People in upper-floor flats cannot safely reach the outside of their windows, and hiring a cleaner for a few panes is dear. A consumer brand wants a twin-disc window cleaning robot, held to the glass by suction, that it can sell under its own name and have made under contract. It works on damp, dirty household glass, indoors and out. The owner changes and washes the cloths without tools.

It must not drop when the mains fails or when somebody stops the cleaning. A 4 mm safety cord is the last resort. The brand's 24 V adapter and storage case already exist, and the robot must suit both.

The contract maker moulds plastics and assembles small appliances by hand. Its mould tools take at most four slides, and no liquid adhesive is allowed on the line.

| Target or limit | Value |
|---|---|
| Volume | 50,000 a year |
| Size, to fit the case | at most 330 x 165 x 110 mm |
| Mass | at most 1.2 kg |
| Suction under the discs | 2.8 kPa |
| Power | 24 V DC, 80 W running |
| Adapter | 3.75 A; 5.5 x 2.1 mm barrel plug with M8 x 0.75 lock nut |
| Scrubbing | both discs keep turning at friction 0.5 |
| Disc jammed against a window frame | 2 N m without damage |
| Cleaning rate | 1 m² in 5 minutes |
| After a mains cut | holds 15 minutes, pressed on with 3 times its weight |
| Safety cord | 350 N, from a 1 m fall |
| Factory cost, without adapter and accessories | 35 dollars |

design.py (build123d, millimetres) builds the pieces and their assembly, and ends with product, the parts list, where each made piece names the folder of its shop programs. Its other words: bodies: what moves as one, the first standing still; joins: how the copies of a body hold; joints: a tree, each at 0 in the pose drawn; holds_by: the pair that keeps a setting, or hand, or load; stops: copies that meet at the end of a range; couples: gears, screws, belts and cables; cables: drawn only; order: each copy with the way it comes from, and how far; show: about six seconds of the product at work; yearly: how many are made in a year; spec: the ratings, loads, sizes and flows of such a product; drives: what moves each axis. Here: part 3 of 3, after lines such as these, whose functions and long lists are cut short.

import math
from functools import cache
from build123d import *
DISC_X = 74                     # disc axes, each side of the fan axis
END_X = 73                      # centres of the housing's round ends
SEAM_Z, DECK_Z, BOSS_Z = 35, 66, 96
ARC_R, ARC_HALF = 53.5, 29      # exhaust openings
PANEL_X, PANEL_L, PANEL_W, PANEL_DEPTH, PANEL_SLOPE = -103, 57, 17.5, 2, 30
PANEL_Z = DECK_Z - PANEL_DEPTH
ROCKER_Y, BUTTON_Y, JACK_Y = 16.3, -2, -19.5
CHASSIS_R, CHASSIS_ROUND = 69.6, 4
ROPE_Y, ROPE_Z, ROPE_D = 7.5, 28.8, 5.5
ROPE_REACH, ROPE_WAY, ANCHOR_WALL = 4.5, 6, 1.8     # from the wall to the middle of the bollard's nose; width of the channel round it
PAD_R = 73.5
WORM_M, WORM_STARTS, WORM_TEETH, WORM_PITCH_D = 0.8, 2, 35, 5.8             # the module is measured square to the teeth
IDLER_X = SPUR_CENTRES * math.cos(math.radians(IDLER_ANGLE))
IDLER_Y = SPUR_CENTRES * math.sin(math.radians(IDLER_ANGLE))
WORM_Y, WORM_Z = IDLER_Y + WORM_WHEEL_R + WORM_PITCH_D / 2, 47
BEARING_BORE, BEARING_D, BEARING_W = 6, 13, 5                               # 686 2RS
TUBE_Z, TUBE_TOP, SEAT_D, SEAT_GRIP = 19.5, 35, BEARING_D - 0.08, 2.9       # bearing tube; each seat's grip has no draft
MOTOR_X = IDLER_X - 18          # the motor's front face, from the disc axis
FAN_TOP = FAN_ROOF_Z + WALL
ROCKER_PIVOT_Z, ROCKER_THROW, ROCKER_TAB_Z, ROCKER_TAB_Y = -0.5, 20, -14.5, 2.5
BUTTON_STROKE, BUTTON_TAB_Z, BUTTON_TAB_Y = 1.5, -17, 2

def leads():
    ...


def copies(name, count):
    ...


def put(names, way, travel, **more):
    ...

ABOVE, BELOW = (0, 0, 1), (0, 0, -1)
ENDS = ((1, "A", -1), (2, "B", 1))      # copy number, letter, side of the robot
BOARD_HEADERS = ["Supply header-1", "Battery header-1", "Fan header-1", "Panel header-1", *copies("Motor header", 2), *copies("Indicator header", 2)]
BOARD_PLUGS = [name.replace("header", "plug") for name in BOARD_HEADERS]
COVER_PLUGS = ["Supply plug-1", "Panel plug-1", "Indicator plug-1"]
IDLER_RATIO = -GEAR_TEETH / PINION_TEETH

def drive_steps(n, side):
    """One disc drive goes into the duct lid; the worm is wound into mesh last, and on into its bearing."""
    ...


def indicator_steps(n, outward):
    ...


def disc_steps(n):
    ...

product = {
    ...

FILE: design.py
    "joints": [
        {"name": "disc A", "type": "hinge", "on": "disc A", "moves": "body", "at": [-DISC_X, 0, TUBE_TOP - BEARING_W], "axis": [0, 0, -1]},
        {"name": "disc B", "type": "hinge", "on": "body", "moves": "disc B", "at": [DISC_X, 0, TUBE_TOP - BEARING_W], "axis": [0, 0, 1]},
        {"name": "fan", "type": "hinge", "on": "body", "moves": "fan", "at": [0, 0, FAN_TOP], "axis": [0, 0, 1]},
        *[{"name": f"idler {end}", "type": "hinge", "on": "body", "moves": f"idler {end}", "at": [s * (DISC_X + IDLER_X), s * IDLER_Y, WORM_Z], "axis": [0, 0, 1]} for _, end, s in ENDS],
        *[{"name": f"worm {end}", "type": "hinge", "on": "body", "moves": f"worm {end}", "at": [s * (DISC_X + MOTOR_X), s * WORM_Y, WORM_Z], "axis": [s, 0, 0]} for _, end, s in ENDS],
        {"name": "rocker", "type": "hinge", "on": "body", "moves": "rocker", "at": [PANEL_X, ROCKER_Y, PANEL_Z + ROCKER_PIVOT_Z], "axis": [-1, 0, 0], "range": [0, ROCKER_THROW],
         "holds_by": ["Rocker paddle-1", "Rocker switch-1"]},
        {"name": "button", "type": "slide", "on": "body", "moves": "button", "at": [PANEL_X, BUTTON_Y, PANEL_Z], "axis": [0, 0, -1], "range": [0, BUTTON_STROKE],
         "holds_by": ["Start button plunger-1", "Start button-1"]},
    ],
    "stops": [{"joint": joint, "at": end, "between": pair} for joint, travel, pair in (("rocker", ROCKER_THROW, ["Rocker paddle-1", "Rocker switch-1"]),
              ("button", BUTTON_STROKE, ["Start button plunger-1", "Start button-1"])) for end in (0, travel)],
    "couples": [
        *[{"follows": f"idler {end}", "drive": f"disc {end}", "ratio": IDLER_RATIO, "between": [f"Idler pinion-{n}", f"Output gear-{n}"]} for n, end, _ in ENDS],
        *[{"follows": f"worm {end}", "drive": f"idler {end}", "ratio": WORM_TEETH / WORM_STARTS, "between": [f"Worm-{n}", f"Worm wheel-{n}"]} for n, end, _ in ENDS],
    ],
    # Disc torque: 15 mN m x 114 x 0.70 (greased worm 0.75, spur gears and idler pin 0.93) = 1.19 N m; 27 mN m at the current limit; 8000 rpm / 114 = 70 rpm.
    # Scrubbing takes 33 N x 61 mm x friction 0.5 = 1.01 N m, the felt 0.04. On glass that grips more, the controller reads the shunts and eases the
    # suction (2.0 kPa at friction 0.75), so torque and grip stay the same. The discs take turns, so each motor works about half of the time.
    # The worm pushes with 13 N (23 at peak): 9 MPa (16) at the roots of its wheel's teeth.
    "drives": [
        *[{"joint": f"disc {end}", "by": [f"Drive motor-{n}", f"Drive motor armature-{n}"], "rated": 1.15, "peak": 2, "speed": 420} for n, end, _ in ENDS],
        {"joint": "fan", "by": ["Fan motor-1", "Fan motor rotor-1"], "rated": 0.02, "peak": 0.04, "speed": 126000},
    ],
    # Rails
    #   VIN   24 V, 3.75 A from the outside adapter, which limits its own overload: jack, four cores, supply plug, 5 A fuse against shorts, surge diode.
    #   VBAT  14.8 V, 2.8 A at most from the backup pack: three wires, battery plug, 3 A fuse. A CN3795 charges it from VIN at 0.5 A up to 16.7 V,
    #         with precharge and cut-off, only while the controller allows it: pack at 0 to 45 C, drives at rest.
    #         On the pack alone the discs stop and the buzzer calls. The fan is wound to hold 17300 rpm down to 12 V (25 W, 2.1 A):
    #         1.9 kPa presses the robot on with 45 N, 4.5 times its weight, for 0.9 x 10.4 Wh / 26 W = 21 minutes.
    #   VM    the higher of the two through a diode each, switched by a MOSFET that the rocker closes; 3.35 A running, 3.65 A at most.
    #   3V3   from VIN or VM by a step-down converter, 0.15 A: controller, sensors, receivers, lamps, buzzer.
    # Loads and inputs
    #   Drive motors A and B: a DRV8870 bridge each on VM, two wires each; 0.72 A rated, limited to 1.22 A by a 0.27 ohm 0.75 W shunt (0.4 W). Over 0.85 A the controller
    #         cuts the duty so that a bridge draws no more than that from VM: peak torque comes at up to 40 rpm, and a stall draws 0.35 A.
    #         At rest the bridges short the motors, which hold the discs through the worms; no brakes.
    #   Fan: its own driver on VM, which regulates the speed by duty (full speed from 15 V up) and takes 2.2 A at most, so its peak torque serves the run-up;
    #         1.9 A with the impeller taking about 0.016 N m. Five wires carry supply, ground, speed command, tacho and enable.
    #   Rocker (cuts every drive) and start button (stops the discs, leaves the fan on): four wires, panel plug.
    #   Infrared receivers and lamps: five wires to each indicator board. Inertial and pressure sensors: I2C on the main board.
    "cables": leads(),
    "order": [
        {"put": ["Chassis-1"]},
        put("Rating label-1", BELOW, 10), put("Lower window-1", BELOW, 10),
        *indicator_steps(2, (0, 1, 0)),
        put("Battery pad-1", ABOVE, 30), put("Battery-1", ABOVE, 30), put("Battery pad-2", ABOVE, 10),
        {"group": "drive frame", "steps": [{"put": ["Duct lid-1"]}, put("Duct gasket-1", BELOW, 15), *drive_steps(1, -1), *drive_steps(2, 1)]},
        put("@drive frame", ABOVE, 50),
        # Both meshes and the idler pin get 1.5 g a drive of synthetic grease for plastics (PAO with PTFE, NLGI 2), which the gear covers keep in
        put(copies("Gear cover", 2), ABOVE, 30), put(copies("Lid screw", 6), ABOVE, 35),
        {"group": "fan unit", "steps": [
            {"put": ["Fan housing-1"]}, put(["Fan motor-1", "Fan motor rotor-1"], ABOVE, 35), put(copies("Fan motor screw", 3), BELOW, 25),
            # The impeller comes out of its mould with the bush in it
            {"group": "impeller", "steps": [{"put": ["Impeller bush-1"]}, put("Impeller-1", ABOVE, 10), put("Impeller shroud-1", BELOW, 8)]},
            # Welded on a mandrel that centres bush and eye, then balanced to G6.3 by notching its rim; pressed on with an anvil under the shaft's tail
            put("@impeller", BELOW, 20)]},
        put("@fan unit", ABOVE, 30), put(copies("Lid screw", 10)[6:], ABOVE, 55),
        put("Pressure tube-1", ABOVE, 30),
        {"group": "controller", "steps": [{"put": ["Main board-1"]}, put(BOARD_HEADERS, ABOVE, 8), put("Pressure sensor-1", BELOW, 8)]},
        put("@controller", ABOVE, 50), put(copies("Board screw", 4), ABOVE, 20), put([name for name in BOARD_PLUGS if name not in COVER_PLUGS], ABOVE, 12),
        # The cover is fitted out upside down, and its two flat leads are soldered to the tabs of jack, button and rocker and sleeved
        {"group": "top", "steps": [
            {"put": ["Cover-1"]}, put(["Centre disc-1", "Dark window-1", "Warning label-1"], ABOVE, 10), put(["Rocker switch-1", "Rocker paddle-1"], ABOVE, 20),
            put(["Start button-1", "Start button plunger-1"], ABOVE, 22), put("Button nut-1", BELOW, 30), put("Power jack-1", BELOW, 38), put("Jack nut-1", ABOVE, 10),
            put(copies("Vent gasket", 2), BELOW, 35), *indicator_steps(1, (1, 0, 0))]},
        # It stands on its edge beside the chassis while its three plugs go in and the leads are pushed into their slots
        put(COVER_PLUGS, ABOVE, 12),
        put("@top", ABOVE, 55), put(copies("Cover screw", 6), BELOW, 45),
        *disc_steps(1), *disc_steps(2),
    ],
    "show": [
        {"move": {"rocker": ROCKER_THROW, "button": BUTTON_STROKE}, "seconds": 0.4},
        {"move": {"button": 0, "fan": 720}, "seconds": 0.6},
        {"move": {"disc A": -35, "disc B": -360, "fan": 2520}, "seconds": 1.3},
        {"move": {"disc A": 35, "disc B": 360, "fan": 5760}, "seconds": 2.6},
        {"move": {"disc A": 0, "disc B": 0, "fan": 7560}, "seconds": 1.3},
    ],
    "spec": {
        "size": [2 * (DISC_X + PAD_R), 2 * PAD_R, BOSS_Z], "grams": 950,
        "volts": 24, "watts": 80,
        # A disc stalled against the frame; the rope catching a fall of 1 m
        "loads": [{"joint": "disc B", "newton_metres": 2}, {"on": "Chassis-1", "newtons": 350, "way": [-1, 0, 0], "at": [1 - END_X - CHASSIS_R + ROPE_REACH + ROPE_Y - ROPE_WAY / 2, 0, ROPE_Z]}],
        # The pressure is a vacuum, under both discs
        "flows": [{"of": "air", "bar": 0.028, "in": [s * (DISC_X + 36), s * 4, 10], "out": [0, s * (ARC_R - 5), DECK_Z - 2], "bore": 5} for s in (1, -1)],
    },
}
